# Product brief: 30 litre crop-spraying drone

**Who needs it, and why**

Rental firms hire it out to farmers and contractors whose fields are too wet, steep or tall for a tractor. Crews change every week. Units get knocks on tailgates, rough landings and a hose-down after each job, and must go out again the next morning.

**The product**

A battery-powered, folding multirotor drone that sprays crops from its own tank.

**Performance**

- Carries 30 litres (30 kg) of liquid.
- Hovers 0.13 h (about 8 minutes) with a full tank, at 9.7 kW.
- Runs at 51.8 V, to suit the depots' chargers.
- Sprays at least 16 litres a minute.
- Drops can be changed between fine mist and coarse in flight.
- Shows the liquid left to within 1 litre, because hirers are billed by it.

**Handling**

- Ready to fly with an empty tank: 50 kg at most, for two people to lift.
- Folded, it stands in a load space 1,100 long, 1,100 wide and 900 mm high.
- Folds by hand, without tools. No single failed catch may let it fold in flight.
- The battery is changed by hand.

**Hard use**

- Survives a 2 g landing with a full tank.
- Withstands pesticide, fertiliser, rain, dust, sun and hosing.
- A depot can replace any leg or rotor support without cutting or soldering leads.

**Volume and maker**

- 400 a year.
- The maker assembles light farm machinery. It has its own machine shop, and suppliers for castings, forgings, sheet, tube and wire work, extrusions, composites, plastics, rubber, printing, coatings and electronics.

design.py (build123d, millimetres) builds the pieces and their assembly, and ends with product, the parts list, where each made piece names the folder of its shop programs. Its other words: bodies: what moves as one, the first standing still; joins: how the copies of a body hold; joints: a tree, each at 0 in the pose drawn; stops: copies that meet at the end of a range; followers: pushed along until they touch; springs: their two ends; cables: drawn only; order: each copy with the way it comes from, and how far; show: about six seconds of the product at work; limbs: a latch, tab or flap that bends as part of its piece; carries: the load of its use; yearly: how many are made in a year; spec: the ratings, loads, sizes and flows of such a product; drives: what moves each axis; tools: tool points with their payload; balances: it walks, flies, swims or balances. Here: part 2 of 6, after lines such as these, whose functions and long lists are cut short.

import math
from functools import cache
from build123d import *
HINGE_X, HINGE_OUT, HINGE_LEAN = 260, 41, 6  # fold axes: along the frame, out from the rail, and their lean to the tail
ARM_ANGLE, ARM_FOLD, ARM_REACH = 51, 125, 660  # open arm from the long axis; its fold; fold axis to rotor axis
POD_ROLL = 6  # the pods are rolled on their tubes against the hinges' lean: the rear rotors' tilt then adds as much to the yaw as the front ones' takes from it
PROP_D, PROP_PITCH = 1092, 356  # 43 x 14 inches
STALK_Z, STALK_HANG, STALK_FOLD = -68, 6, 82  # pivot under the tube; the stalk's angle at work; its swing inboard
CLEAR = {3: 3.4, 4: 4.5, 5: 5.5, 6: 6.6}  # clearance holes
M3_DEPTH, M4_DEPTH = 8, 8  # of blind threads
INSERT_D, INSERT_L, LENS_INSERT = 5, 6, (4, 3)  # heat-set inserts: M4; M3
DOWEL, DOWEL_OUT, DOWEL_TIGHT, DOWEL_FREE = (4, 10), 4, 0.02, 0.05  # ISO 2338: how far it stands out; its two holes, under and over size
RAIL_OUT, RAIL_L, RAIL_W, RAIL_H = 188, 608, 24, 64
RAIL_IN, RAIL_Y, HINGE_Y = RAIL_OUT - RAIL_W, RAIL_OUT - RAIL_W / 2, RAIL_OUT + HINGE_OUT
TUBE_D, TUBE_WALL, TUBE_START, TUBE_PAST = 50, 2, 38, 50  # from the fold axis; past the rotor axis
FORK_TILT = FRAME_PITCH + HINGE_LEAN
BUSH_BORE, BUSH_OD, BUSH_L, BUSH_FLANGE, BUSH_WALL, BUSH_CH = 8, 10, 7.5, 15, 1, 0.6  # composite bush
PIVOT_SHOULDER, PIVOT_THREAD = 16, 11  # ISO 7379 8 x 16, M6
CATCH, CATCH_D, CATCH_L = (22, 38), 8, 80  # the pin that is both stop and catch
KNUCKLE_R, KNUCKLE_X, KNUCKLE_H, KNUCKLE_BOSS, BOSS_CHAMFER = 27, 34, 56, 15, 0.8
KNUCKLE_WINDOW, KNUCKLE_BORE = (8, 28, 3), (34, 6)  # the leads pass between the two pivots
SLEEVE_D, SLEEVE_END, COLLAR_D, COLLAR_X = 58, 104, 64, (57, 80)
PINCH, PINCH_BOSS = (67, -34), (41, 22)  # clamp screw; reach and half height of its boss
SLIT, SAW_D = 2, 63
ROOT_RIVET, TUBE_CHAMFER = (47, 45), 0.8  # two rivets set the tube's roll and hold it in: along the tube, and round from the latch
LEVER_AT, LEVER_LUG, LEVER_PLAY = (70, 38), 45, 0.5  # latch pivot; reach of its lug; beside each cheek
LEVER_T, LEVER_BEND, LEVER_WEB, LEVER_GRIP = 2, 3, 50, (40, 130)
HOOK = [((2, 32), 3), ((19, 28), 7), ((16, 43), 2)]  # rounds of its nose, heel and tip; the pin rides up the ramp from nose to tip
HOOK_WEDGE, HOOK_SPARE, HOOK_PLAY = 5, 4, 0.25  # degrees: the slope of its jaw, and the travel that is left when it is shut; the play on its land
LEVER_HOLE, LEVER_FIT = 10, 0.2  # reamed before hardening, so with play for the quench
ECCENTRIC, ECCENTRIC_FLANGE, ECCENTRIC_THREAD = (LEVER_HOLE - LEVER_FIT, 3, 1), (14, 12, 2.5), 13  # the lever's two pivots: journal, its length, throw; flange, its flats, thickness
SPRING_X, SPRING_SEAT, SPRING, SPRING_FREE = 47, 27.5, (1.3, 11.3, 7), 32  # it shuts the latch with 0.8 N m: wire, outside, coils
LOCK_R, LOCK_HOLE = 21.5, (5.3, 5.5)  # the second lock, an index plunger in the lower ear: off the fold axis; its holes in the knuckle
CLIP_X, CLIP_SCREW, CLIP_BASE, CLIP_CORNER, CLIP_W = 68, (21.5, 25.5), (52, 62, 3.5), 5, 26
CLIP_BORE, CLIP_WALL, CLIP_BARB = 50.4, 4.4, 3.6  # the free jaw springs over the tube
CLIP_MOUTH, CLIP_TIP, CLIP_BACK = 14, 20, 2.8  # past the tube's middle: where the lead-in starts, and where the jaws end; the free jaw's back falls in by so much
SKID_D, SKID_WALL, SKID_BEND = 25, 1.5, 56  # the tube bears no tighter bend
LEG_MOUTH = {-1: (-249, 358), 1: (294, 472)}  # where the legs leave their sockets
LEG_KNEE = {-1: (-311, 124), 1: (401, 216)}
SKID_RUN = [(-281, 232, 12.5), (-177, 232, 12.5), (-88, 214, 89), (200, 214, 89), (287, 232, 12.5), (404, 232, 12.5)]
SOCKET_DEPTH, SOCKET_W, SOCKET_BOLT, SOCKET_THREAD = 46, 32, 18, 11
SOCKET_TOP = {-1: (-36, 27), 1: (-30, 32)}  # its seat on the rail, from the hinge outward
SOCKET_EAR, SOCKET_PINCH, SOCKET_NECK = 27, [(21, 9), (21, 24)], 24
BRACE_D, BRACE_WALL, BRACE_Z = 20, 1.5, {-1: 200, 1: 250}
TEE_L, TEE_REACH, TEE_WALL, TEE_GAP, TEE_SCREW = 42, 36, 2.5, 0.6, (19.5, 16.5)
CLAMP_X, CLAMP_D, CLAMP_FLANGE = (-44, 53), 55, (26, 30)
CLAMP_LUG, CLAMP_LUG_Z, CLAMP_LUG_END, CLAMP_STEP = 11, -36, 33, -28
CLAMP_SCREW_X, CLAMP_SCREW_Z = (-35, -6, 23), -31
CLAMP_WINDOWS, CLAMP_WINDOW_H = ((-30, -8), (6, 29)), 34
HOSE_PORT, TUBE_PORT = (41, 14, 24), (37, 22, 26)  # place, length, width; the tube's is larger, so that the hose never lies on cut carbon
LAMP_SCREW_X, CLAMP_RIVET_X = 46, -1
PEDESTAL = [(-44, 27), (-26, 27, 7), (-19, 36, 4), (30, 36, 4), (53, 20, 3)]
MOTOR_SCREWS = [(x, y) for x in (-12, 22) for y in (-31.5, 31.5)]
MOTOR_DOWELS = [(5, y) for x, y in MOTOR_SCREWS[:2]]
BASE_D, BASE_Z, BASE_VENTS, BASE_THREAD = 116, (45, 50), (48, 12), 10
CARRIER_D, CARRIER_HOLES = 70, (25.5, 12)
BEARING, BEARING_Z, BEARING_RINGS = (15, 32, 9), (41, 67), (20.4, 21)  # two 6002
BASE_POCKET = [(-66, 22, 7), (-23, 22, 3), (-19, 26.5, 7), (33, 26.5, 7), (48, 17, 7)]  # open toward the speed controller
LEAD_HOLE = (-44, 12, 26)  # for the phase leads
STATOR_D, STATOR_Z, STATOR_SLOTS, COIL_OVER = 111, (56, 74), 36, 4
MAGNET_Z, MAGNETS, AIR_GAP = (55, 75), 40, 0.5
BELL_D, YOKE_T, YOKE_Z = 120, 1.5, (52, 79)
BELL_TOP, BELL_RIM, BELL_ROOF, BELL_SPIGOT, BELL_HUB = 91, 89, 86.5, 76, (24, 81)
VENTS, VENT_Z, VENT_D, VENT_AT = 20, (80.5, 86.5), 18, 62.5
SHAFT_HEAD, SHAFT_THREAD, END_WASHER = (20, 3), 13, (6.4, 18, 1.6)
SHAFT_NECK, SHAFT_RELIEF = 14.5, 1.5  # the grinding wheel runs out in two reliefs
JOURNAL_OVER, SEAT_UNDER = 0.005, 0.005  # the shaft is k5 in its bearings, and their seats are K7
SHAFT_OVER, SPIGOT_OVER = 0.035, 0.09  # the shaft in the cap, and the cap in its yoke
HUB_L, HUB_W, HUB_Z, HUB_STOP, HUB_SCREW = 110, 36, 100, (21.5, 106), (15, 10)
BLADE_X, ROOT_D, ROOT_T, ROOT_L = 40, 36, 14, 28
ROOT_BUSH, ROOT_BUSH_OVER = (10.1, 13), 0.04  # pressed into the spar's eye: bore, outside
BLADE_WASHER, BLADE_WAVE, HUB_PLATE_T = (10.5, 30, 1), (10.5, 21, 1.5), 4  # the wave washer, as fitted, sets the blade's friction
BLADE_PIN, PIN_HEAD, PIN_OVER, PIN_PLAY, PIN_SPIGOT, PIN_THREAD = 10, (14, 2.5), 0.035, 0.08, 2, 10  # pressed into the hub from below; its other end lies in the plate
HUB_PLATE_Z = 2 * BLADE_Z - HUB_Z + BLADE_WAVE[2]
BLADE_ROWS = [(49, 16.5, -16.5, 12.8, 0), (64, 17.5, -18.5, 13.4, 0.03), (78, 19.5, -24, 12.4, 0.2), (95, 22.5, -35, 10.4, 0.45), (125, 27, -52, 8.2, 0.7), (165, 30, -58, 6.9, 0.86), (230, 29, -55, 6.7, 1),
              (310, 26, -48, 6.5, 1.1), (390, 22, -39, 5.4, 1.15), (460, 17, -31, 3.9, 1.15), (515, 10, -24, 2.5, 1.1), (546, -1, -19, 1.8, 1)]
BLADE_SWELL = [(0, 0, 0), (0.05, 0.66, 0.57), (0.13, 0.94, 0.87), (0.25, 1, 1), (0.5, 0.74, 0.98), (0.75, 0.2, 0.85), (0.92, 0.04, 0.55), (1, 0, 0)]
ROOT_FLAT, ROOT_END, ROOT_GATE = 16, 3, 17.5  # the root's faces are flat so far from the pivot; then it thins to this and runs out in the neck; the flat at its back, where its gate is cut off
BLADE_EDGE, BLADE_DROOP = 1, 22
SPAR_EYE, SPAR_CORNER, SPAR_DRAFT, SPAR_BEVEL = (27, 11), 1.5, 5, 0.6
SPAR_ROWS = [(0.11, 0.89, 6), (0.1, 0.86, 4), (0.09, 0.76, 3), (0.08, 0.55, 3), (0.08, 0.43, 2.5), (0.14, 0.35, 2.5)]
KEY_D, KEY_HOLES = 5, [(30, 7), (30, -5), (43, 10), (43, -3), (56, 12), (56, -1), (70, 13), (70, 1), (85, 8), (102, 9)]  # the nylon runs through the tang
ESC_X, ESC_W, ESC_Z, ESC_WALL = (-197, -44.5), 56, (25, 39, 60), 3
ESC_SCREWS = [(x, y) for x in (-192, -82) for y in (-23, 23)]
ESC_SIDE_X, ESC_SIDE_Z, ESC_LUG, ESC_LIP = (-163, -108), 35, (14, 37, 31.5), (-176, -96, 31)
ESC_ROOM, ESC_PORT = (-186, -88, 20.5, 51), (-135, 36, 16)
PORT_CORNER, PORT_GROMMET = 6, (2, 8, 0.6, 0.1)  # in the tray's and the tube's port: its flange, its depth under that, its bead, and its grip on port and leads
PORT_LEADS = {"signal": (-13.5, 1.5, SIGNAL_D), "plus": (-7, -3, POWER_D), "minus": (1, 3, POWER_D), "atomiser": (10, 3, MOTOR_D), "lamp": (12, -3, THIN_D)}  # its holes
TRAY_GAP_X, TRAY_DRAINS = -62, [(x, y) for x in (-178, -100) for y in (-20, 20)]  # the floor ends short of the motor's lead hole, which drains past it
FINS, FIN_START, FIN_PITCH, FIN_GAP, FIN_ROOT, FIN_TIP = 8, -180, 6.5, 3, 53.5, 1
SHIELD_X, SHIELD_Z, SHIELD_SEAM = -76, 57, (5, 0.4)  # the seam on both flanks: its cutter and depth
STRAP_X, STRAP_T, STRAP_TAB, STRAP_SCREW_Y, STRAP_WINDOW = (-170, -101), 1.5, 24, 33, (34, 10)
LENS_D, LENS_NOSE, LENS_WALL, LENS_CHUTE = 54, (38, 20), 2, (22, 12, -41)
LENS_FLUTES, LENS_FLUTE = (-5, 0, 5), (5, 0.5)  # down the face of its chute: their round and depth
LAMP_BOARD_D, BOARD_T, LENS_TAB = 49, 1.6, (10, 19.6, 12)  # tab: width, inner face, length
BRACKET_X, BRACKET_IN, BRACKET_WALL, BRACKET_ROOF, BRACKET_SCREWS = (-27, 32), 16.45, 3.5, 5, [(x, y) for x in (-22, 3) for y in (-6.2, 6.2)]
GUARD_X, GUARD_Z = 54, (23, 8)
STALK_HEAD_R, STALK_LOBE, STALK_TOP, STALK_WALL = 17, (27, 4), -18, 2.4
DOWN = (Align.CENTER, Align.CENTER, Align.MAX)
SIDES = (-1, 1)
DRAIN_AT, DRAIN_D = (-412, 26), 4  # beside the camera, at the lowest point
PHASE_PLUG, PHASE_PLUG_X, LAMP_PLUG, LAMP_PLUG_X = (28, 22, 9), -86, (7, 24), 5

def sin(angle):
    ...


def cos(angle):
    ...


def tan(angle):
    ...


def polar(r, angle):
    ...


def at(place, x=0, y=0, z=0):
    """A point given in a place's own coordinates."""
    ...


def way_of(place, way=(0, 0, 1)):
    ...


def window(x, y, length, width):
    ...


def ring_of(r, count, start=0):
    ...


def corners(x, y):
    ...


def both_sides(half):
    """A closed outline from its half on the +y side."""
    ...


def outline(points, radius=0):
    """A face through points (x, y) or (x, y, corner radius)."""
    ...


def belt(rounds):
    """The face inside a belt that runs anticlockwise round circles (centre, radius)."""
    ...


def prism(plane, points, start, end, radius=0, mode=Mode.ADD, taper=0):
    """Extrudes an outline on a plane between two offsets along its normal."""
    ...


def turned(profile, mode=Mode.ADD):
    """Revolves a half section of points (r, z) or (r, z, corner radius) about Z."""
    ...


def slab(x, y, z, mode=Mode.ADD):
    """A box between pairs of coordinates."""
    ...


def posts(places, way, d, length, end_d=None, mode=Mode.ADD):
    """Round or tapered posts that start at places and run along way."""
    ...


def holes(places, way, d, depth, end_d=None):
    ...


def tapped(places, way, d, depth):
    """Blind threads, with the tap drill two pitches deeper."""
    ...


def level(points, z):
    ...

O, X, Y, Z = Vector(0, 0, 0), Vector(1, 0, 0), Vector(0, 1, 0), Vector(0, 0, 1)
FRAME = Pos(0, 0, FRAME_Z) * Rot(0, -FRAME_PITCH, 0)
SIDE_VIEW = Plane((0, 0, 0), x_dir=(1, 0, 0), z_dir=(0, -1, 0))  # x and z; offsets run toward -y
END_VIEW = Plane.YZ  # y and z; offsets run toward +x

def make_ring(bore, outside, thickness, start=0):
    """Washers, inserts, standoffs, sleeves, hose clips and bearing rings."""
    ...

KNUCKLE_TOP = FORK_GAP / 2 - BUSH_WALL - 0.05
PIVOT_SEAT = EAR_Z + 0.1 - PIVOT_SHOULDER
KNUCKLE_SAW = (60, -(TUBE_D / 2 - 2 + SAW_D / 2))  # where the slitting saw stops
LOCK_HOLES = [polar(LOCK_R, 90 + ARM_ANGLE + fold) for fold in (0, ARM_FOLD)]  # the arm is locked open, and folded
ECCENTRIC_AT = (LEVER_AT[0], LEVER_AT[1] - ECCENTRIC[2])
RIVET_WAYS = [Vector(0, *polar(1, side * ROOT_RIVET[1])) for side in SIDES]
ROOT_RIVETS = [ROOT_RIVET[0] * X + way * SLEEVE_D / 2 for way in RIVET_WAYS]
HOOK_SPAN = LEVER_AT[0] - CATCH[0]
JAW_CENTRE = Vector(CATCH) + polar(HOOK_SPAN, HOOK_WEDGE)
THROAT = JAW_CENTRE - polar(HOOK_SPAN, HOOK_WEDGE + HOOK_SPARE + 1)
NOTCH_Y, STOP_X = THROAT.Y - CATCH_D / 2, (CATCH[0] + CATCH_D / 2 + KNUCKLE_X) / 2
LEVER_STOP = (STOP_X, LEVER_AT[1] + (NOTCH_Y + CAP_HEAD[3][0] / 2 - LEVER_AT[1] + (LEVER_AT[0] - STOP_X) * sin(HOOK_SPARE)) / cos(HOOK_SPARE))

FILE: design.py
def make_knuckle():
    r, h, stop, reach = KNUCKLE_R, KNUCKLE_H / 2, CATCH[0] + CATCH_D / 2, CATCH[1] + 4
    with BuildPart() as knuckle:
        prism(Plane.XY, [(-r, -r, r - 2), (KNUCKLE_X, -r), (KNUCKLE_X, reach), (stop, reach), (stop, r, 5.5), (-r, r, r - 2)], -h, h)
        boss, c = KNUCKLE_BOSS, BOSS_CHAMFER
        turned([(0, -KNUCKLE_TOP), (boss - c, -KNUCKLE_TOP), (boss, c - KNUCKLE_TOP), (boss, KNUCKLE_TOP - c), (boss - c, KNUCKLE_TOP), (0, KNUCKLE_TOP)])
        posts([(KNUCKLE_X, 0, 0)], X, SLEEVE_D, SLEEVE_END - KNUCKLE_X)
        with BuildSketch(END_VIEW.offset(COLLAR_X[0])) as collar:
            Circle(COLLAR_D / 2)
            add(outline([(0, -h), (LEVER_LUG, -h, 2), (LEVER_LUG, h, 2), (0, h)]))
            add(outline([(0, -PINCH_BOSS[1]), (-PINCH_BOSS[0], -PINCH_BOSS[1], 2), (-PINCH_BOSS[0], PINCH_BOSS[1], 2), (0, PINCH_BOSS[1])]))
            fillet([v for v in collar.sketch_local.vertices() if abs(Vector(v).length - COLLAR_D / 2) < 0.01 and abs(v.Y) > 1], 8.5)
        extrude(amount=COLLAR_X[1] - COLLAR_X[0])
        holes([(TUBE_START, 0, 0)], X, TUBE_D + 0.05, SLEEVE_END)
        holes([(SLEEVE_END - 1, 0, 0)], X, TUBE_D, 1, TUBE_D + 2)  # lead-in
        holes([(KNUCKLE_BORE[1], 0, 0)], X, KNUCKLE_BORE[0], TUBE_START)
        x, z = KNUCKLE_WINDOW[0], KNUCKLE_WINDOW[1] / 2
        prism(SIDE_VIEW, [(-2 * r, -z), (x, -z, KNUCKLE_WINDOW[2]), (x, z, KNUCKLE_WINDOW[2]), (-2 * r, z)], -2 * r, 2 * r, mode=Mode.SUBTRACT)
        for side in SIDES:
            holes([(0, 0, side * PIVOT_SEAT)], side * Z, BUSH_BORE + 0.02, PIVOT_SHOULDER)
            holes(level(LOCK_HOLES, side * h), -side * Z, *LOCK_HOLE)
            tapped([(*ECCENTRIC_AT, side * h)], -side * Z, 5, ECCENTRIC_THREAD)
            tapped([(*LEVER_STOP, side * h)], -side * Z, 3, M3_DEPTH)
        for point, way in zip(ROOT_RIVETS, RIVET_WAYS):
            holes([point], -way, 4.9, SLEEVE_D / 4)
        holes([(SPRING_X, SPRING_SEAT, 0)], Y, 12, KNUCKLE_R)
        holes([(0, 0, -h - 2)], Z, 6, 2 * h + 4)
        holes([(*PINCH, 0)], Z, CLEAR[5], h)
        holes([(*PINCH, 0)], -Z, 5, h)
        saw_cut(Plane.XY, KNUCKLE_SAW, (SLEEVE_END, KNUCKLE_SAW[1]))
    return knuckle.part


def saw_cut(plane, start, end):
    """The slit that a saw leaves whose centre runs between two points."""
    with BuildSketch(plane) as path:
        SlotCenterPoint([(a + b) / 2 for a, b in zip(start, end)], end, SAW_D)
    extrude(path.sketch, amount=SLIT / 2, both=True, mode=Mode.SUBTRACT)


LEVER_IN = KNUCKLE_H / 2 + LEVER_PLAY
LEVER_OUT = LEVER_IN + LEVER_T
LEVER_ROOT = LEVER_WEB - LEVER_BEND  # where its cheeks leave the bend


def lever_swing():
    """The lever opens until the nose of its hook meets the knuckle's boss."""
    (nose, r), base = HOOK[0], -Vector(LEVER_AT)
    arm = Vector(nose) + base
    meet = math.acos((arm.length ** 2 + base.length ** 2 - (r + KNUCKLE_BOSS) ** 2) / (2 * arm.length * base.length))
    return arm.get_angle(base) - math.degrees(meet)


def lever_cheek():
    """The hook's jaw is a wedge that locks itself and draws the knuckle's stop onto the pin. Its land, toward the tip, is concentric with the pivot: no load opens it there."""
    (heel, r), (start, end), reach = HOOK[1], LEVER_GRIP, HOOK_SPAN + CATCH_D / 2
    with BuildSketch() as cheek:
        add(belt(HOOK))
        with BuildSketch(mode=Mode.SUBTRACT):
            with Locations(JAW_CENTRE):
                Circle(reach)
            with Locations(LEVER_AT):
                Circle(reach + HOOK_PLAY, mode=Mode.INTERSECT)
            onward = (THROAT - JAW_CENTRE).normalized()
            add(outline([tuple(THROAT + CATCH_D * onward)[:2], (THROAT.X, THROAT.Y), (THROAT.X, NOTCH_Y), (start, NOTCH_Y), (start, LEVER_WEB), (0, LEVER_WEB)]), mode=Mode.INTERSECT)
        add(outline([(heel[0], heel[1] - r), (LEVER_AT[0] + 10, heel[1] - r, 20), (end, LEVER_ROOT - 10, 4), (end, LEVER_ROOT), (start, LEVER_ROOT), (start, NOTCH_Y, 3), (heel[0], NOTCH_Y)]))
        with Locations(THROAT):
            Circle(CATCH_D / 2, mode=Mode.SUBTRACT)
        with Locations(LEVER_AT):
            Circle(LEVER_HOLE / 2, mode=Mode.SUBTRACT)
    return cheek.sketch


def make_latch_lever():
    """Mostly."""
    outer, inner = LEVER_WEB + LEVER_T, LEVER_WEB
    with BuildPart() as lever:
        prism(END_VIEW, [(LEVER_ROOT - 1, LEVER_OUT), (outer, LEVER_OUT, LEVER_BEND + LEVER_T), (outer, -LEVER_OUT, LEVER_BEND + LEVER_T), (LEVER_ROOT - 1, -LEVER_OUT),
                         (LEVER_ROOT - 1, -LEVER_IN), (inner, -LEVER_IN, LEVER_BEND), (inner, LEVER_IN, LEVER_BEND), (LEVER_ROOT - 1, LEVER_IN)], *LEVER_GRIP)
        for z in (LEVER_IN, -LEVER_OUT):
            extrude(Pos(0, 0, z) * lever_cheek(), amount=LEVER_T, dir=Z)
        holes([(SPRING_X, inner, 0)], Y, CLEAR[4], LEVER_T)  # a screw and nut centre the spring
    return lever.part


def make_lever_eccentric():
    """Turned by its flats and clamped by its screw, it moves the lever along the arm: that sets the wedge, and takes up scatter and wear."""
    (d, high, throw), (flange, flats, thick) = ECCENTRIC, ECCENTRIC_FLANGE
    with BuildPart() as bush:
        turned([(0, 0), (d / 2 - 0.3, 0), (d / 2, 0.3), (d / 2, high), (flange / 2, high), (flange / 2, high + thick), (0, high + thick)])
        slab((-flats / 2, flats / 2), (-flange, flange), (0, high + thick), Mode.INTERSECT)
        holes([(0, -throw, 0)], Z, 5.1, high + thick)
    return bush.part


def make_latch_spring():
    wire, outside, _ = SPRING
    return make_ring(outside - 2 * wire, outside, LEVER_WEB - SPRING_SEAT)


def arm_tube(end):
    """Carbon tube, bought cut, slotted and drilled; x runs from the rotor axis, as on the pod. One pair of its root holes is for the left arm, the other for the right."""
    long, r, bore, c = ARM_REACH + TUBE_PAST - TUBE_START, TUBE_D / 2, TUBE_D / 2 - TUBE_WALL, TUBE_CHAMFER
    with BuildPart() as tube:
        revolve(Pos(TUBE_PAST - long, 0) * outline([(0, bore), (long, bore), (long, r - c), (long - c, r), (c, r), (0, r - c)]), Axis.X)
        prism(Plane.XY, window(ESC_PORT[0], 0, *ESC_PORT[1:]), 0, TUBE_D, PORT_CORNER, Mode.SUBTRACT)
        prism(Plane.XY, window(TUBE_PORT[0], 0, *TUBE_PORT[1:]), 0, -TUBE_D, 5.5, Mode.SUBTRACT)
        holes([(LAMP_SCREW_X, -TUBE_D, 0)], Y, CLEAR[3], 2 * TUBE_D)
        holes([(CLAMP_RIVET_X, -TUBE_D, 0)], Y, 4.1, 2 * TUBE_D)
        for side in SIDES:
            for way in RIVET_WAYS:
                holes([(ROOT_RIVET[0] - ARM_REACH, 0, 0)], way.rotate(Axis.X, 180 * (end == side) + side * POD_ROLL), 4.9, TUBE_D)
    return tube.part


def make_arm_tube():
    return arm_tube(-1)


def make_rear_arm_tube():
    return arm_tube(1)


# the folded tube, as seen from the middle of the clip's base
CLIP_RUN = (HINGE_X - CLIP_X) / cos(FORK_TILT)
FOLD_SPLAY = 180 - ARM_ANGLE - ARM_FOLD
CLIP_TUBE = Plane((0, HINGE_OUT + CLIP_RUN * tan(FOLD_SPLAY), -CLIP_RUN * sin(FORK_TILT)), x_dir=(sin(FORK_TILT), 0, cos(FORK_TILT)),
                  z_dir=(cos(FORK_TILT) * cos(FOLD_SPLAY), sin(FOLD_SPLAY), -sin(FORK_TILT) * cos(FOLD_SPLAY)))
FLAT_ON_RAIL = Plane((0, 0, 0), x_dir=(-1, 0, 0), z_dir=(0, 1, 0))  # -x and z; offsets run out from the rail
CLIP_DRAW = Plane((0, 0, 0), x_dir=Z.cross(-CLIP_TUBE.y_dir), z_dir=-CLIP_TUBE.y_dir)  # the same, square to the tube: the way its mould opens


def clip_throat():
    """The room of the tube, which a side core forms."""
    with BuildPart() as throat:
        posts([CLIP_TUBE.offset(-CLIP_W).origin], CLIP_TUBE.z_dir, CLIP_BORE - 0.4, 2 * CLIP_W, CLIP_BORE + 0.6)
    return throat.part


def clip_stem():
    """The side view of the stem, from the base to the jaws."""
    y, z, r, high = CLIP_TUBE.origin.Y, CLIP_TUBE.origin.Z, CLIP_BORE / 2 + CLIP_WALL, CLIP_BASE[1]
    return [(0, high / 2 - 3), (y - 18, 8), (y + 8, z + r - 3), (y, z), (y - r + 3, z + 2), (0, -high / 2)]


def clip_pockets(ribs):
    """Outlines between the stem's ribs; each rib is its middle, and whether it slants with the tube."""
    edge = lambda x, rib, off: (x, rib[0] + off + x * tan(FORK_TILT) * rib[1])
    return [[edge(a, low, 1.2), edge(b, low, 1.2), edge(b, top, -1.2), edge(a, top, -1.2)] for a, b in ((2.5 - CLIP_W / 2, -1), (1, CLIP_W / 2 - 2.5)) for low, top in zip(ribs, ribs[1:])]


CLIP_RIBS = {-1: [(-60, 1), (-46, 1), (-32, 1)], 1: [(-32.8, 1), (-18, 0), (-5, 0), (9, 0), (23, 0)]}  # cored from the back, and from the front


@cache
def clip_blank():
    """The right clip as it is moulded."""
    wide, high, t = CLIP_BASE
    y, z, r, m, barb = CLIP_TUBE.origin.Y, CLIP_TUBE.origin.Z, CLIP_BORE / 2 + CLIP_WALL, CLIP_BORE / 2 - 0.1, CLIP_BARB - TUBE_D / 2
    flanks = lambda: prism(CLIP_DRAW, window(0, z / 2, CLIP_W, 4 * r - 2 * z), -2, y + CLIP_TIP + 5, mode=Mode.INTERSECT, taper=1)
    with BuildPart() as jaws:
        posts([CLIP_TUBE.offset(-CLIP_W).origin], CLIP_TUBE.z_dir, 2 * r, 2 * CLIP_W)
        prism(CLIP_TUBE, [(-r, 0), (r, 0), (r - 0.4, -CLIP_TIP, 1), (CLIP_BACK - r, -CLIP_TIP, 1)], -CLIP_W, CLIP_W)
        flanks()
    with BuildPart() as clip:
        prism(END_VIEW, clip_stem(), -CLIP_W, CLIP_W)
        flanks()
        for pocket in clip_pockets(CLIP_RIBS[1]):
            prism(CLIP_DRAW, pocket, y + 10, 1, mode=Mode.SUBTRACT, taper=0.6)
        prism(FLAT_ON_RAIL, window(0, 0, wide, high), 0, t, CLIP_CORNER, taper=5)
        for pocket in clip_pockets(CLIP_RIBS[-1]):
            prism(CLIP_DRAW, pocket, -2, y, mode=Mode.SUBTRACT, taper=0.6)
        add(jaws.part)
        add(clip_throat(), mode=Mode.SUBTRACT)
        mouth = [(m + 2, -CLIP_TIP - 2.5), (m + 2, -2 * CLIP_TIP), (-m - 2, -2 * CLIP_TIP), (-m - 2, -CLIP_TIP - 2.5)]
        prism(CLIP_TUBE, [(barb, 0), (m, 0), (m, 1 - CLIP_MOUTH), *mouth, (barb, -CLIP_MOUTH)], -CLIP_W, CLIP_W, mode=Mode.SUBTRACT)
    return clip.part


CLIP_HOLES = [(x, 0, z) for x, z in corners(*CLIP_SCREW)]


def make_right_clip():
    with BuildPart() as clip:
        add(clip_blank())
        holes(CLIP_HOLES, Y, CLEAR[3], CLIP_BASE[2])
    return clip.part


def make_left_clip():
    return mirror(make_right_clip(), Plane.XZ)


# ================================================================ landing gear
def leg_way(end):
    """Up along the leg."""
    return Vector(LEG_MOUTH[end][0] - LEG_KNEE[end][0], 0, LEG_MOUTH[end][1] - LEG_KNEE[end][1]).normalized()


def leg_place(end, side, z=None):
    """On the leg, at its socket's mouth or at a height: z runs up the leg, x away from the frame's middle."""
    way, mouth = leg_way(end), Vector(LEG_MOUTH[end][0], side * RAIL_Y, LEG_MOUTH[end][1])
    return Plane(mouth + way * ((z - mouth.Z) / way.Z if z else 0), x_dir=Y.cross(way) * end, z_dir=way).location


def socket_seat(end):
    """The rail's underside below the hinge, in the socket's coordinates; x points away from the frame's middle."""
    return leg_place(end, 1).inverse() * FRAME * Pos(end * HINGE_X, RAIL_Y, -RAIL_H / 2) * Rot(0, 0, 0 if end > 0 else 180)


SOCKET_CHEEK = RAIL_W / 2 - 0.2
SOCKET_SAW = (SKID_D / 2 - 5 + SAW_D / 2, 24)


def leg_socket(end):
    seat, (near, far), thin = socket_seat(end), SOCKET_TOP[end], SOCKET_CHEEK
    spot = lambda x, z: (at(seat, x, 0, z).X, at(seat, x, 0, z).Z)
    heel = (-SOCKET_W / 2, 0)
    with BuildPart() as socket:
        prism(SIDE_VIEW, [heel, (SOCKET_EAR, 0, 3), (*spot(far, -16), 10), spot(far, 0), spot(near, 0), (*spot(near, -SOCKET_NECK), 6)], -thin, thin)
        prism(SIDE_VIEW, [heel, (SOCKET_W / 2, 0), (SOCKET_W / 2, SOCKET_DEPTH + 2, 3), (*spot(near + 8, -SOCKET_NECK - 2), 3)], -SOCKET_W / 2, SOCKET_W / 2)
        holes([O], Z, SKID_D + 0.1, SOCKET_DEPTH)
        holes([O], Z, SKID_D + 2.1, 1, SKID_D + 0.1)  # lead-in
        tapped([at(seat, side * SOCKET_BOLT) for side in SIDES], -way_of(seat), 5, SOCKET_THREAD)
        holes([(x, 0, z) for x, z in SOCKET_PINCH], end * Y * -1, CLEAR[4], SOCKET_W)
        holes([(x, 0, z) for x, z in SOCKET_PINCH], end * Y, 4, SOCKET_W)
        saw_cut(SIDE_VIEW, (SOCKET_SAW[0], -10), SOCKET_SAW)
    return socket.part


def make_front_socket():
    return leg_socket(-1)


def make_rear_socket():
    return leg_socket(1)


def skid_corners(side):
    """The corners of the skid's centre line, from the front socket to the rear one."""
    top = {end: at(leg_place(end, side), z=SOCKET_DEPTH) for end in SIDES}
    knee = {end: Vector(LEG_KNEE[end][0], side * RAIL_Y, LEG_KNEE[end][1]) for end in SIDES}
    return [top[-1], knee[-1], *[Vector(x, side * y, z) for x, y, z in SKID_RUN], knee[1], top[1]]


def skid(side):
    points = skid_corners(side)
    with BuildPart() as tube:
        with BuildLine() as centre:
            last = points[0]
            for a, b, c in zip(points, points[1:], points[2:]):
                way, onward = (b - a).normalized(), (c - b).normalized()
                lead = SKID_BEND * tan(way.get_angle(onward) / 2)
                Line(last, b - way * lead)
                last = b + onward * lead
                TangentArc(b - way * lead, last, tangent=way)
            Line(last, points[-1])
        with BuildSketch(Plane(points[0], z_dir=points[1] - points[0])):
            Circle(SKID_D / 2)
            Circle(SKID_D / 2 - SKID_WALL, mode=Mode.SUBTRACT)
        sweep(path=centre.wire())
    return tube.part


def make_left_skid():
    return skid(-1)


def make_right_skid():
    return skid(1)


BRACE_L = 2 * RAIL_Y - SKID_D


def make_skid_brace():
    with BuildPart() as brace:
        posts([(0, -BRACE_L / 2, 0)], Y, BRACE_D, BRACE_L)
        holes([(0, -BRACE_L / 2, 0)], Y, BRACE_D - 2 * BRACE_WALL, BRACE_L)
    return brace.part


TEE_BOSS_H = 4.5


def make_tee_half():
    """Two of them clamp a brace to a leg: the leg runs along y, the brace along x."""
    x, y = TEE_SCREW
    with BuildPart() as tee:
        posts([(0, -TEE_L / 2, 0)], Y, SKID_D + 2 * TEE_WALL, TEE_L)
        posts([O], X, BRACE_D + 2 * TEE_WALL, TEE_REACH)
        prism(Plane.XY, both_sides([(8, y + 4), (x + 5, y + 4, 4), (x + 5, 4)]), 0, TEE_BOSS_H, taper=2)
        split(bisect_by=Plane.XY.offset(TEE_GAP / 2))
        holes([(0, -TEE_L, 0)], Y, SKID_D, 2 * TEE_L)
        holes([O], X, BRACE_D, 2 * TEE_REACH)
        holes([(x, side * y, 0) for side in SIDES], Z, CLEAR[4], TEE_L)
    return tee.part


# ================================================================ pod
def clamp_section():
    wide, (low, top) = PEDESTAL[2][1], CLAMP_FLANGE
    with BuildSketch() as section:
        Circle(CLAMP_D / 2)
        add(outline([(-wide, low, 0.5), (wide, low, 0.5), (wide, top, 0.5), (-wide, top, 0.5)]))
        add(outline([(-18, 0), (18, 0), (18, low), (-18, low)]))
        add(outline([(-CLAMP_LUG, 0), (CLAMP_LUG, 0), (CLAMP_LUG, CLAMP_LUG_Z, 0.8), (-CLAMP_LUG, CLAMP_LUG_Z, 0.8)]))
        fillet([v for v in section.vertices() if abs(Vector(v).length - CLAMP_D / 2) < 0.01 and abs(v.Y) > 1 or abs(abs(v.X) - 18) + abs(v.Y - low) < 0.01], 1)
        Circle(TUBE_D / 2 + 0.03, mode=Mode.SUBTRACT)
    return section.sketch


def make_pod_clamp():
    start, end = CLAMP_X
    with BuildPart() as clamp:
        extrude(END_VIEW.offset(start) * clamp_section(), amount=end - start, dir=X)
        with BuildSketch(Plane.XY.offset(CLAMP_FLANGE[0])) as waste:
            Rectangle(4 * end, 4 * end)
            add(outline(both_sides(PEDESTAL)), mode=Mode.SUBTRACT)
        extrude(amount=10, mode=Mode.SUBTRACT)
        slab((CLAMP_LUG_END, end), (-CLAMP_D, CLAMP_D), (CLAMP_LUG_Z, CLAMP_STEP), Mode.SUBTRACT)
        for a, b in CLAMP_WINDOWS:
            prism(SIDE_VIEW, window((a + b) / 2, 0, b - a, CLAMP_WINDOW_H), -CLAMP_D, CLAMP_D, 5.5, Mode.SUBTRACT)
        slab((start, end), (-SLIT / 2, SLIT / 2), (CLAMP_LUG_Z, 0), Mode.SUBTRACT)
        prism(Plane.XY, window(HOSE_PORT[0], 0, *HOSE_PORT[1:]), 0, -TUBE_D, 5.5, Mode.SUBTRACT)
        holes([(x, 0, CLAMP_SCREW_Z) for x in CLAMP_SCREW_X], -Y, CLEAR[4], CLAMP_LUG)
        holes([(x, 0, CLAMP_SCREW_Z) for x in CLAMP_SCREW_X], Y, 4, CLAMP_LUG)
        holes([(LAMP_SCREW_X, -TUBE_D, 0)], Y, CLEAR[3], 2 * TUBE_D)
        holes([(CLAMP_RIVET_X, -TUBE_D, 0)], Y, 4.1, 2 * TUBE_D)
        holes(level(MOTOR_SCREWS, CLAMP_FLANGE[0]), Z, CLEAR[4], 4)
        holes(level(MOTOR_DOWELS, CLAMP_FLANGE[0]), Z, DOWEL[0] + DOWEL_FREE, 4)
        tapped(level(BRACKET_SCREWS, CLAMP_LUG_Z), Z, 4, M4_DEPTH)
    return clamp.part


BASE_TOP = BEARING_Z[1] + BEARING[2]
BASE_DOWEL = DOWEL[1] - DOWEL_OUT + 0.5  # depth of its reamed holes
VENT_PLACES = [polar(BASE_VENTS[0], a + half) for half in (0, 180) for a in (62, 80, 98, 116)]


CARRIER_PLACES = ring_of(CARRIER_HOLES[0], 8, 22.5)


def base_blank():
    """The motor base as it is turned."""
    low, seat, shoulder, r = CLAMP_FLANGE[1], (BEARING[1] - SEAT_UNDER) / 2, BEARING[1] / 2 - 2.5, CARRIER_D / 2
    lower_seat, upper_seat = BEARING_Z[0] + BEARING[2], BEARING_Z[1]
    with BuildPart() as blank:
        turned([(BASE_D / 2, low), (BASE_D / 2, BASE_Z[1]), (r + 2, BASE_Z[1]), (r + 2, STATOR_Z[0]), (r, STATOR_Z[0]), (r, BASE_TOP - 1), (r - 1, BASE_TOP),
                (seat + 0.5, BASE_TOP), (seat, BASE_TOP - 0.5), (seat, upper_seat), (shoulder, upper_seat), (shoulder, lower_seat), (seat, lower_seat),
                (seat, BEARING_Z[0] + 0.5), (seat + 0.5, BEARING_Z[0]), (seat + 4, BEARING_Z[0]), (seat + 4, low)])
    return blank.part


def make_motor_base():
    low = CLAMP_FLANGE[1]
    with BuildPart() as base:
        prism(Plane.XY, both_sides(PEDESTAL), low, BASE_Z[0])
        posts([(0, 0, BASE_Z[0])], Z, BELL_D, BASE_TOP)
        add(base_blank(), mode=Mode.INTERSECT)
        prism(Plane.XY, both_sides(BASE_POCKET), low, BEARING_Z[0], mode=Mode.SUBTRACT)
        prism(Plane.XY, window(LEAD_HOLE[0], 0, *LEAD_HOLE[1:]), low, BASE_Z[1], 4.5, Mode.SUBTRACT)
        holes(level(VENT_PLACES, BASE_Z[0]), Z, BASE_VENTS[1], BASE_Z[1] - BASE_Z[0])
        holes(level(CARRIER_PLACES, BASE_TOP), -Z, CARRIER_HOLES[1], BASE_TOP - BASE_Z[1])
        tapped(level(MOTOR_SCREWS, low), Z, 4, BASE_THREAD)
        holes(level(MOTOR_DOWELS, low), Z, DOWEL[0] - DOWEL_TIGHT, BASE_DOWEL)
        holes(level(MOTOR_DOWELS, low), Z, DOWEL[0] - 0.2, BASE_DOWEL + 1)
    return base.part

def make_stator():
    """Laminations with their coils."""
    low, top = STATOR_Z
    with BuildPart() as stator:
        posts([(0, 0, low)], Z, STATOR_D, top - low)
        turned([(CARRIER_D / 2 + 5, low - COIL_OVER, 2), (STATOR_D / 2 - 2, low - COIL_OVER, 2), (STATOR_D / 2 - 2, top + COIL_OVER, 2), (CARRIER_D / 2 + 5, top + COIL_OVER, 2)])
        with BuildSketch(Plane.XY.offset(low - COIL_OVER)):
            with PolarLocations(STATOR_D / 2 - 7.5, STATOR_SLOTS):
                Rectangle(18, 1.5)
        extrude(amount=top - low + 2 * COIL_OVER, mode=Mode.SUBTRACT)
        holes([O], Z, CARRIER_D + 0.06, BELL_TOP)
    return stator.part


YOKE_BORE = BELL_D - 2 * YOKE_T


def make_magnet_ring():
    """Forty magnets in a comb."""
    with BuildPart() as ring:
        posts([(0, 0, MAGNET_Z[0])], Z, YOKE_BORE - 0.1, MAGNET_Z[1] - MAGNET_Z[0])
        holes([O], Z, STATOR_D + 2 * AIR_GAP, BELL_TOP)
        with BuildSketch(Plane.XY.offset(MAGNET_Z[0] + 1.5)):
            with PolarLocations(YOKE_BORE / 2, MAGNETS):
                Rectangle(10, 1.2)
        extrude(amount=MAGNET_Z[1] - MAGNET_Z[0], mode=Mode.SUBTRACT)
    return ring.part


def make_rotor_yoke():
    (low, top), r, bore = YOKE_Z, BELL_D / 2, YOKE_BORE / 2
    with BuildPart() as yoke:
        turned([(bore, low), (r, low), (r, top), (bore + 0.4, top), (bore, top - 0.4)])
    return yoke.part


HUB_SCREWS = corners(*HUB_SCREW)
BELL_WALL, BELL_BOSS = 4, BEARING_RINGS[0] / 2 - 0.5


def make_rotor_cap():
    r, spigot, boss = BELL_D / 2, (YOKE_BORE + SPIGOT_OVER) / 2, BELL_BOSS
    with BuildPart() as cap:
        turned([(0, BELL_TOP), (BELL_HUB[0] + 2, BELL_TOP), (r - 1, BELL_RIM), (r, BELL_RIM - 1), (r, YOKE_Z[1]), (spigot, YOKE_Z[1]), (spigot, BELL_SPIGOT + 0.4), (spigot - 0.4, BELL_SPIGOT),
                (r - BELL_WALL, BELL_SPIGOT), (r - BELL_WALL, BELL_ROOF), (BELL_HUB[0], BELL_ROOF), (BELL_HUB[0], BELL_HUB[1]), (boss, BELL_HUB[1]), (boss, BELL_SPIGOT), (0, BELL_SPIGOT)])
        holes([O], Z, BEARING[0], BELL_TOP)
        holes(level(ring_of(VENT_AT, VENTS), VENT_Z[0]), Z, VENT_D, VENT_Z[1] - VENT_Z[0])
        holes(level(HUB_SCREWS, BELL_TOP), -Z, 4, BELL_TOP - BELL_HUB[1])
    return cap.part


def make_rotor_shaft():
    """Ground on its journal and on its seat in the cap."""
    r, seat, head, top, low = (BEARING[0] + JOURNAL_OVER) / 2, (BEARING[0] + SHAFT_OVER) / 2, SHAFT_HEAD[0] / 2, BELL_TOP + SHAFT_HEAD[1], BEARING_Z[0] + 0.5
    neck = SHAFT_NECK / 2
    with BuildPart() as shaft:
        turned([(0, low), (r - 0.6, low), (r, low + 0.6), (r, BASE_TOP), (neck, BASE_TOP), (neck, BASE_TOP + SHAFT_RELIEF), (seat, BASE_TOP + SHAFT_RELIEF), (seat, BELL_TOP - SHAFT_RELIEF),
                (neck, BELL_TOP - SHAFT_RELIEF), (neck, BELL_TOP), (head, BELL_TOP), (head, top - 0.5), (head - 0.5, top), (0, top)])
        tapped([(0, 0, low)], Z, 6, SHAFT_THREAD)
    return shaft.part


def make_bearing_spacer():
    """Between the inner rings, so that the shaft's screw clamps them both."""
    low, top, bore, r = BEARING_Z[0] + BEARING[2], BEARING_Z[1], BEARING[0] / 2 + 0.1, END_WASHER[1] / 2 + 0.5
    with BuildPart() as spacer:
        turned([(bore, low), (r, low), (r, top), (bore + 0.5, top), (bore, top - 0.5)])
    return spacer.part


HUB_SEAT = HUB_Z - 6  # under the heads of its screws
BLADE_PIVOTS = [(side * BLADE_X, 0) for side in SIDES]


def make_prop_hub():
    with BuildPart() as hub:
        with BuildSketch(Plane.XY.offset(BELL_TOP)):
            SlotOverall(HUB_L, HUB_W)
        extrude(amount=HUB_Z - BELL_TOP)
        slab((-HUB_STOP[0], HUB_STOP[0]), (-HUB_W / 2, HUB_W / 2), (HUB_Z, HUB_STOP[1]))
        holes([O], Z, SHAFT_HEAD[0] + 0.1, HUB_STOP[1])
        holes(level(HUB_SCREWS, BELL_TOP), Z, CLEAR[4], HUB_W)
        holes(level(HUB_SCREWS, HUB_SEAT), Z, 8, HUB_W)
        holes(level(BLADE_PIVOTS, BELL_TOP), Z, BLADE_PIN, HUB_Z - BELL_TOP)
        holes(level(BLADE_PIVOTS, BELL_TOP), Z, PIN_HEAD[0] + 1, PIN_HEAD[1])
    return hub.part


def make_hub_plate():
    """It ties the upper ends of the two pins together, so that each is in double shear."""
    with BuildPart() as plate:
        with BuildSketch():
            SlotOverall(HUB_L - 2, HUB_W - 4)
            SlotOverall(2 * HUB_STOP[0], 14, mode=Mode.SUBTRACT)
            with Locations(*BLADE_PIVOTS):
                Circle(CLEAR[5] / 2, mode=Mode.SUBTRACT)
        extrude(amount=HUB_PLATE_T)
        holes(level(BLADE_PIVOTS, 0), Z, BLADE_PIN + PIN_PLAY, PIN_SPIGOT)
    return plate.part


PIN_SEAT = BELL_TOP + PIN_HEAD[1]
PIN_L = HUB_PLATE_Z + PIN_SPIGOT - PIN_SEAT


def make_blade_pin():
    """The blade turns on it, and its screw clamps the plate hard on its end."""
    r, (head, high) = (BLADE_PIN + PIN_OVER) / 2, PIN_HEAD
    with BuildPart() as pin:
        turned([(0, -high), (head / 2, -high), (head / 2, 0), (r, 0), (r, PIN_L - 0.4), (r - 0.4, PIN_L), (0, PIN_L)])
        tapped([(0, 0, PIN_L)], -Z, 5, PIN_THREAD)
    return pin.part


# a blade folds until the flank of its root meets the corner of the hub's raised middle
HUB_CORNER = Vector(HUB_STOP[0] - BLADE_X, HUB_W / 2)
BLADE_FOLD = X.get_angle(HUB_CORNER) - math.degrees(math.asin(ROOT_D / 2 / HUB_CORNER.length))


def blade_chords():
    """For each row: x from the pivot, the leading and trailing edge as (y, z), the thickness, and how flat the section is. The twist follows the pitch."""
    for r, lead, trail, thick, share in BLADE_ROWS:
        slope, droop = share * PROP_PITCH / (2 * math.pi * r), BLADE_DROOP * (2 * r / PROP_D) ** 3
        yield r - BLADE_X, (lead, lead * slope - droop), (trail, trail * slope - droop), thick, (1 - share) ** 3


def blade_face(x, lead, trail, thick, flat, way):
    """A spline from edge to edge, on the upper (way = 1) or the lower face, with the share of the chord as its parameter."""
    airfoil = 0.78 if way > 0 else 0.22
    rise = (thick - BLADE_EDGE) * (airfoil + (0.5 - airfoil) * flat)
    swell = [(u, thin + (full - thin) * flat) for u, thin, full in BLADE_SWELL]
    points = [Vector(x, lead[0] + (trail[0] - lead[0]) * u, lead[1] + (trail[1] - lead[1]) * u + way * (BLADE_EDGE / 2 + rise * h)) for u, h in swell]
    return Edge.make_spline(points, parameters=[u for u, _ in swell])


def make_blade_bush():
    """It takes the wear of folding, and stands between the faces of the blade's mould."""
    bore, r, h = ROOT_BUSH[0] / 2, (ROOT_BUSH[1] + ROOT_BUSH_OVER) / 2, ROOT_T / 2
    with BuildPart() as bush:
        turned([(bore, -h), (r, -h), (r, h - 0.4), (r - 0.4, h), (bore, h)])
    return bush.part


def spar_chords():
    """For each row of the tang: x, its two edges as (y, z) midway between the blade's faces, and its thickness. It starts inside the eye."""
    rows = [(0, (SPAR_EYE[0] / 2 - 2, 0), (2 - SPAR_EYE[0] / 2, 0), SPAR_EYE[1] - 3)]
    for row, (start, end, thick) in zip(blade_chords(), SPAR_ROWS):
        edges = [(blade_face(*row, 1) @ share + blade_face(*row, -1) @ share) / 2 for share in (start, end)]
        rows.append((row[0], *[(edge.Y, edge.Z) for edge in edges], thick))
    return rows


@cache
def spar_forging():
    (d, high), sections = SPAR_EYE, []
    for x, lead, trail, thick in spar_chords():
        ahead, behind = Vector(x, *lead), Vector(x, *trail)
        inward, rise = (behind - ahead).normalized() * SPAR_BEVEL, Z * thick / 2
        sections.append(Wire.make_polygon([ahead, ahead + inward + rise, behind - inward + rise, behind, behind - inward - rise, ahead + inward - rise]))
    with BuildPart() as forging:
        turned(both_sides([(0, high / 2), (d / 2 - high / 2 * tan(SPAR_DRAFT), high / 2, SPAR_CORNER), (d / 2, 0)]))
        add(Solid.make_loft(sections, ruled=True))
    return forging.part


@cache
def make_ccw_spar():
    """The blade is moulded over it. It takes the root's pull to the pin, and leaves no nylon thicker than a mould can pack."""
    with BuildPart() as spar:
        add(spar_forging())
        holes([(0, 0, ROOT_T)], -Z, ROOT_BUSH[1], 2 * ROOT_T)
        holes(level(KEY_HOLES, ROOT_T), -Z, KEY_D, 2 * ROOT_T)
    return spar.part


def make_cw_spar():
    return mirror(make_ccw_spar(), Plane.XZ)


@cache
def blade_form():
    """Its origin is the middle of the pivot. In PA6-GF30 its section would flutter from 3600 rpm; PPA-GF30 is to raise that past 4000."""
    sections = []
    for row in blade_chords():
        upper, lower = blade_face(*row, 1), blade_face(*row, -1)
        sections.append(Wire([upper, Edge.make_line(upper @ 1, lower @ 1), lower, Edge.make_line(lower @ 0, upper @ 0)]))
    with BuildPart() as form:
        with BuildSketch():
            Circle(ROOT_D / 2)
            Rectangle(ROOT_L, ROOT_D, align=(Align.MIN, Align.CENTER))
        extrude(amount=ROOT_T / 2, both=True, taper=1)
        prism(SIDE_VIEW, both_sides([(-ROOT_GATE, 0), (0.1 - ROOT_GATE, ROOT_T / 2), (ROOT_FLAT, ROOT_T / 2), (ROOT_L, ROOT_END / 2)]), -ROOT_D, ROOT_D, mode=Mode.INTERSECT)
        add(Solid.make_loft(sections))
        holes([(0, 0, -ROOT_T / 2)], -Z, 2 * ROOT_FLAT - 1, 1)  # the lower washer's seat
    return form.part


@cache
def make_ccw_blade():
    """Its root is solid round the spar."""
    with BuildPart() as blade:
        add(blade_form())
        add(make_ccw_spar(), mode=Mode.SUBTRACT)
        add(make_blade_bush(), mode=Mode.SUBTRACT)
        holes([(0, 0, ROOT_T)], -Z, ROOT_BUSH[0] + 1, 2 * ROOT_T)
    return blade.part


def make_cw_blade():
    return mirror(make_ccw_blade(), Plane.XZ)


ESC_OUTLINE, ESC_FLOOR = both_sides([(ESC_X[0], ESC_W / 2, 4), (ESC_X[1], ESC_W / 2)]), ESC_Z[0] + 2
TRAY_ROOM = both_sides([(ESC_ROOM[0], ESC_W / 2 - ESC_WALL, 4.5), (ESC_ROOM[1], ESC_W / 2 - ESC_WALL, 4.5), (ESC_ROOM[1], 15, 2), (ESC_X[1] + 16, 15)])
TRAY_GAP = both_sides([(TRAY_GAP_X, 15, 4.5), (ESC_X[1] + 16, 15)])
STRAP_SCREWS = [(x, side * STRAP_SCREW_Y) for x in ESC_SIDE_X for side in SIDES]
PHASE_Z = ESC_FLOOR + PHASE_PLUG[2] / 2
SHIELD_SEAMS = [(SHIELD_X, side * (ESC_W / 2 + SHIELD_SEAM[0] / 2 - SHIELD_SEAM[1])) for side in SIDES]
MOTOR_RELIEF = (BELL_D + 4, BASE_Z[0] - 0.5)  # the heat sink comes down past the motor; under the motor, two cheeks of the tray close the gap


def make_esc_tray():
    (start, end), (low, top, _), half = ESC_X, ESC_Z, ESC_W / 2
    with BuildPart() as tray:
        lugs = [p for x in ESC_SIDE_X for p in ((x - ESC_LUG[0] / 2, half, 3.5), (x - ESC_LUG[0] / 2, ESC_LUG[1], 3), (x + ESC_LUG[0] / 2, ESC_LUG[1], 3), (x + ESC_LUG[0] / 2, half, 3.5))]
        prism(Plane.XY, both_sides([(start, half, 4), *lugs, (end, half)]), low + 0.03, ESC_LUG[2])
        prism(Plane.XY, ESC_OUTLINE, ESC_LUG[2], top)
        with BuildSketch(Plane.XY.offset(top)):
            add(outline(ESC_OUTLINE))
            Circle(MOTOR_RELIEF[0] / 2 - 0.3, mode=Mode.INTERSECT)
        extrude(amount=MOTOR_RELIEF[1] - top)
        prism(Plane.XY, TRAY_ROOM, ESC_FLOOR, MOTOR_RELIEF[1], mode=Mode.SUBTRACT)
        holes(level(SHIELD_SEAMS, low), Z, SHIELD_SEAM[0], top - low)
        prism(Plane.XY, window(ESC_PORT[0], 0, *ESC_PORT[1:]), low, top, PORT_CORNER, Mode.SUBTRACT)
        prism(Plane.XY, TRAY_GAP, low, top, mode=Mode.SUBTRACT)
        holes(level(TRAY_DRAINS, low), Z, DRAIN_D, ESC_FLOOR - low)
        holes(level(STRAP_SCREWS, low), Z, 3, ESC_LUG[2] - low)
        tapped(level(ESC_SCREWS, top), -Z, 3, M3_DEPTH)
        holes([(x, -half, ESC_SIDE_Z) for x in ESC_SIDE_X], Y, CLEAR[3], ESC_W)
    return tray.part


def make_lead_grommet():
    """It is threaded on the controller's leads before they get their ends. It grips them, and keeps them off the milled edge and the cut carbon."""
    (_, long, wide), (flange, deep, bead, grip) = ESC_PORT, PORT_GROMMET
    rim = lambda over: outline(window(0, 0, long + 2 * over, wide + 2 * over), PORT_CORNER + over)
    with BuildPart() as grommet:
        extrude(rim(flange), amount=flange)
        extrude(rim(grip), amount=-deep)
        loft([Pos(0, 0, -deep) * rim(grip), Pos(0, 0, flange - deep) * rim(bead)])  # it springs out under the tube's wall
        for x, y, d in PORT_LEADS.values():
            holes([(x, y, flange)], -Z, d - grip, flange + deep)
    return grommet.part


ESC_SCREW_Z = FIN_ROOT + 0.5
FIN_GAPS = [FIN_START + k * FIN_PITCH for k in range(FINS)] + [-93]
SINK_CHAMFER, FIN_MOUTH = 4, FIN_PITCH - FIN_TIP
FIN_VEE = FIN_MOUTH / 2 / tan(30)  # the depth of the vee that points the fins
SCREW_NOTCHES = [window(x - 5 if x < ESC_ROOM[0] else x + 4, math.copysign(ESC_W / 2, y), 18, 19) for x, y in ESC_SCREWS]
SHIELD_NOTCHES, SHIELD_NOTCH_Z = [window(-65, side * ESC_W / 2, 9, 12) for side in SIDES], 48
SINK_ROOM = both_sides([(ESC_ROOM[0], ESC_ROOM[2], 4.5), (ESC_ROOM[1], ESC_ROOM[2], 4.5), (ESC_ROOM[1], 13, 2), (-66, 13, 4.5)])
LEAD_WAY, LEAD_WAY_H = window(-50, 0, 48, 26), 3.5  # under the shield and up to the motor


def make_esc_heat_sink():
    (start, end), (_, low, top), half, c = ESC_X, ESC_Z, ESC_W / 2, SINK_CHAMFER
    with BuildPart() as sink:
        prism(END_VIEW, [(-half, low), (half, low), (half, top - c), (half - c, top), (c - half, top), (-half, top - c)], start, end)
        prism(Plane.XY, ESC_OUTLINE, low, top, mode=Mode.INTERSECT)
        slab((SHIELD_X, end), (-half, half), (SHIELD_Z, top), Mode.SUBTRACT)
        holes([O], Z, MOTOR_RELIEF[0], top)
        holes(level(SHIELD_SEAMS, low), Z, SHIELD_SEAM[0], top - low)
        for x in FIN_GAPS:
            slab((x - FIN_GAP / 2, x + FIN_GAP / 2), (-half, half), (FIN_ROOT, top), Mode.SUBTRACT)
            prism(SIDE_VIEW, [(x - FIN_MOUTH / 2, top), (x, top - FIN_VEE), (x + FIN_MOUTH / 2, top)], -half, half, mode=Mode.SUBTRACT)
        for side in SIDES:
            slab(ESC_LIP[:2], (side * ESC_ROOM[2], side * (half - ESC_WALL - 0.1)), (ESC_LIP[2], low))
        for notches, floor in ((SCREW_NOTCHES, ESC_SCREW_Z), (SHIELD_NOTCHES, SHIELD_NOTCH_Z)):
            for notch in notches:
                prism(Plane.XY, notch, floor, top, 3.5, Mode.SUBTRACT)
        prism(Plane.XY, SINK_ROOM, ESC_LIP[2], ESC_ROOM[3], mode=Mode.SUBTRACT)
        prism(Plane.XY, LEAD_WAY, low, low + LEAD_WAY_H, 4.5, Mode.SUBTRACT)
        holes(level(ESC_SCREWS, low), Z, CLEAR[3], top - low)
        holes([(x, -half, ESC_SIDE_Z) for x in ESC_SIDE_X], Y, 3, ESC_W)
    return sink.part


ESC_BOARD_Z = ESC_ROOM[3] - 2.3 - BOARD_T


def make_esc_board():
    """Transistors above, against the heat sink; capacitors below."""
    a, b, inner, roof = ESC_ROOM
    with BuildPart() as board:
        prism(Plane.XY, window((a + b) / 2, 0, b - a - 2, 2 * inner - 2), ESC_BOARD_Z, ESC_BOARD_Z + BOARD_T, 4)
        with Locations(((a + b) / 2, 0, roof - 0.05)):
            with GridLocations(14, 18, 6, 2):
                Box(10, 12, 2.3, align=DOWN)
        posts([(a + 4, y, ESC_BOARD_Z - 6) for y in (-12.5, 0, 12.5)], X, 12.2, 22)
    return board.part


STRAP_BEND = 1.5
STRAP_TAB_END = ESC_LUG[1] + 1


def make_esc_strap():
    r, t, top = TUBE_D / 2, STRAP_T, STRAP_TAB
    with BuildPart() as strap:
        with BuildSketch(END_VIEW.offset(STRAP_X[0])):
            Circle(r + t)
            Circle(r, mode=Mode.SUBTRACT)
            Rectangle(4 * r, 2 * r, align=(Align.CENTER, Align.MIN), mode=Mode.SUBTRACT)
            for side in SIDES:
                add(outline([(side * r, 0), (side * r, top, STRAP_BEND + t), (side * STRAP_TAB_END, top), (side * STRAP_TAB_END, top - t), (side * (r + t), top - t, STRAP_BEND), (side * (r + t), 0)]))
        extrude(amount=STRAP_X[1] - STRAP_X[0])
        prism(SIDE_VIEW, window(sum(STRAP_X) / 2, STRAP_WINDOW[1] - r, STRAP_WINDOW[0], 2 * r), -2 * r, 2 * r, 10, Mode.SUBTRACT)
        holes(level(STRAP_SCREWS, top), -Z, CLEAR[3], t)
    return strap.part


LAMP = Plane((CLAMP_X[1], 0, 0), x_dir=(0, 1, 0), z_dir=(1, 0, 0)).location  # on the clamp's end: x across, y up, z outward
LAMP_BOARD_Z = TUBE_PAST - CLAMP_X[1] + 0.05


def lens_dome(inset):
    (nose, high), r = LENS_NOSE, LENS_D / 2
    rim = [(r, 0), (r - 0.2, 3), (r - 3, 4)] if not inset else [(r - 4.5, -20), (r - 4.7, 2)]
    with BuildPart() as dome:
        turned([(0, rim[0][1]), *rim, (nose / 2 - inset * 0.8, high - inset, 6 - inset), (0, high - inset)])
    return dome.part


def lens_chute(inset):
    wide, high, low = LENS_CHUTE
    with BuildPart() as chute:
        top = -LENS_D / 2 + 8 if not inset else -LENS_D / 2 + 2
        prism(Plane.XY, window(0, (top + low + inset) / 2, wide - 2 * inset, top - low - inset), -inset, high - inset, 4 - inset, taper=3)
    return chute.part


def lens_tabs():
    wide, inner, length = LENS_TAB
    with BuildPart() as tabs:
        for side in SIDES:
            prism(Plane.XY, window(side * (inner + 1.4), 0, 3, wide + 0.2), LENS_NOSE[1] - 7, -length, taper=0.6)
    return tabs.part


def lens_blank():
    """The lens as it is moulded."""
    with BuildPart() as lens:
        add(lens_chute(0))
        holes([(x, 0, LENS_CHUTE[1] + LENS_FLUTE[0] / 2 - LENS_FLUTE[1]) for x in LENS_FLUTES], -Y, LENS_FLUTE[0], LENS_D)
        add(lens_dome(0))
        posts([O], -Z, TUBE_D - 0.3, -LAMP_BOARD_Z - BOARD_T - 0.05)
        add(lens_dome(LENS_WALL) + lens_chute(LENS_WALL) - lens_tabs(), mode=Mode.SUBTRACT)
        add(split(lens_tabs(), Plane.XY, Keep.BOTTOM, mode=Mode.PRIVATE))
    return lens.part


LENS_SCREW_Z = LAMP_SCREW_X - CLAMP_X[1]
LENS_SEAT = TUBE_D / 2 - TUBE_WALL - 0.1  # the inserts stand out of the tabs, so that the screws draw them against the tube


def make_lamp_lens():
    with BuildPart() as lens:
        add(lens_blank())
        holes([(-LENS_D, 0, LENS_SCREW_Z)], X, LENS_INSERT[0], 2 * LENS_D)
    return lens.part


def lamp_board_outline():
    with BuildSketch() as board:
        Circle(LAMP_BOARD_D / 2)
        with Locations(*[(side * (LENS_TAB[1] + 4.6), 0) for side in SIDES]):
            RectangleRounded(10, LENS_TAB[0] + 0.8, 1, mode=Mode.SUBTRACT)
    return board.sketch


def make_lamp_board():
    with BuildPart() as board:
        extrude(lamp_board_outline(), amount=BOARD_T)
    return board.part


# ================================================================ atomiser
BRACKET_TOP = CLAMP_LUG_Z - STALK_Z
BRACKET_UNDER = BRACKET_TOP - BRACKET_ROOF
# the two lobes of the stalk's head meet the bracket's roof, one at work and one folded
LOBE_MEETS = math.degrees(math.acos((BRACKET_UNDER - STALK_LOBE[1]) / STALK_LOBE[0]))
LOBES = [polar(STALK_LOBE[0], 90 + STALK_HANG + a) for a in (-LOBE_MEETS, LOBE_MEETS + STALK_FOLD)]


def bracket_room():
    """Between the cheeks and inside the hose guard."""
    with BuildPart() as room:
        prism(Plane.XY, both_sides([(-GUARD_X, BRACKET_IN - 0.4), (GUARD_X - 3, BRACKET_IN - 0.4, 12)]), BRACKET_UNDER, -2 * STALK_HEAD_R, taper=-0.6)
    return room.part


BRACKET_EDGE = [(GUARD_X + 2, GUARD_Z[1] + 4), (28, GUARD_Z[1], 4), (16, -15, 10), (-14, -15, 10), (BRACKET_X[0], BRACKET_UNDER)]  # the lower edge of its cheeks
BRACKET_HOLE = 5.1
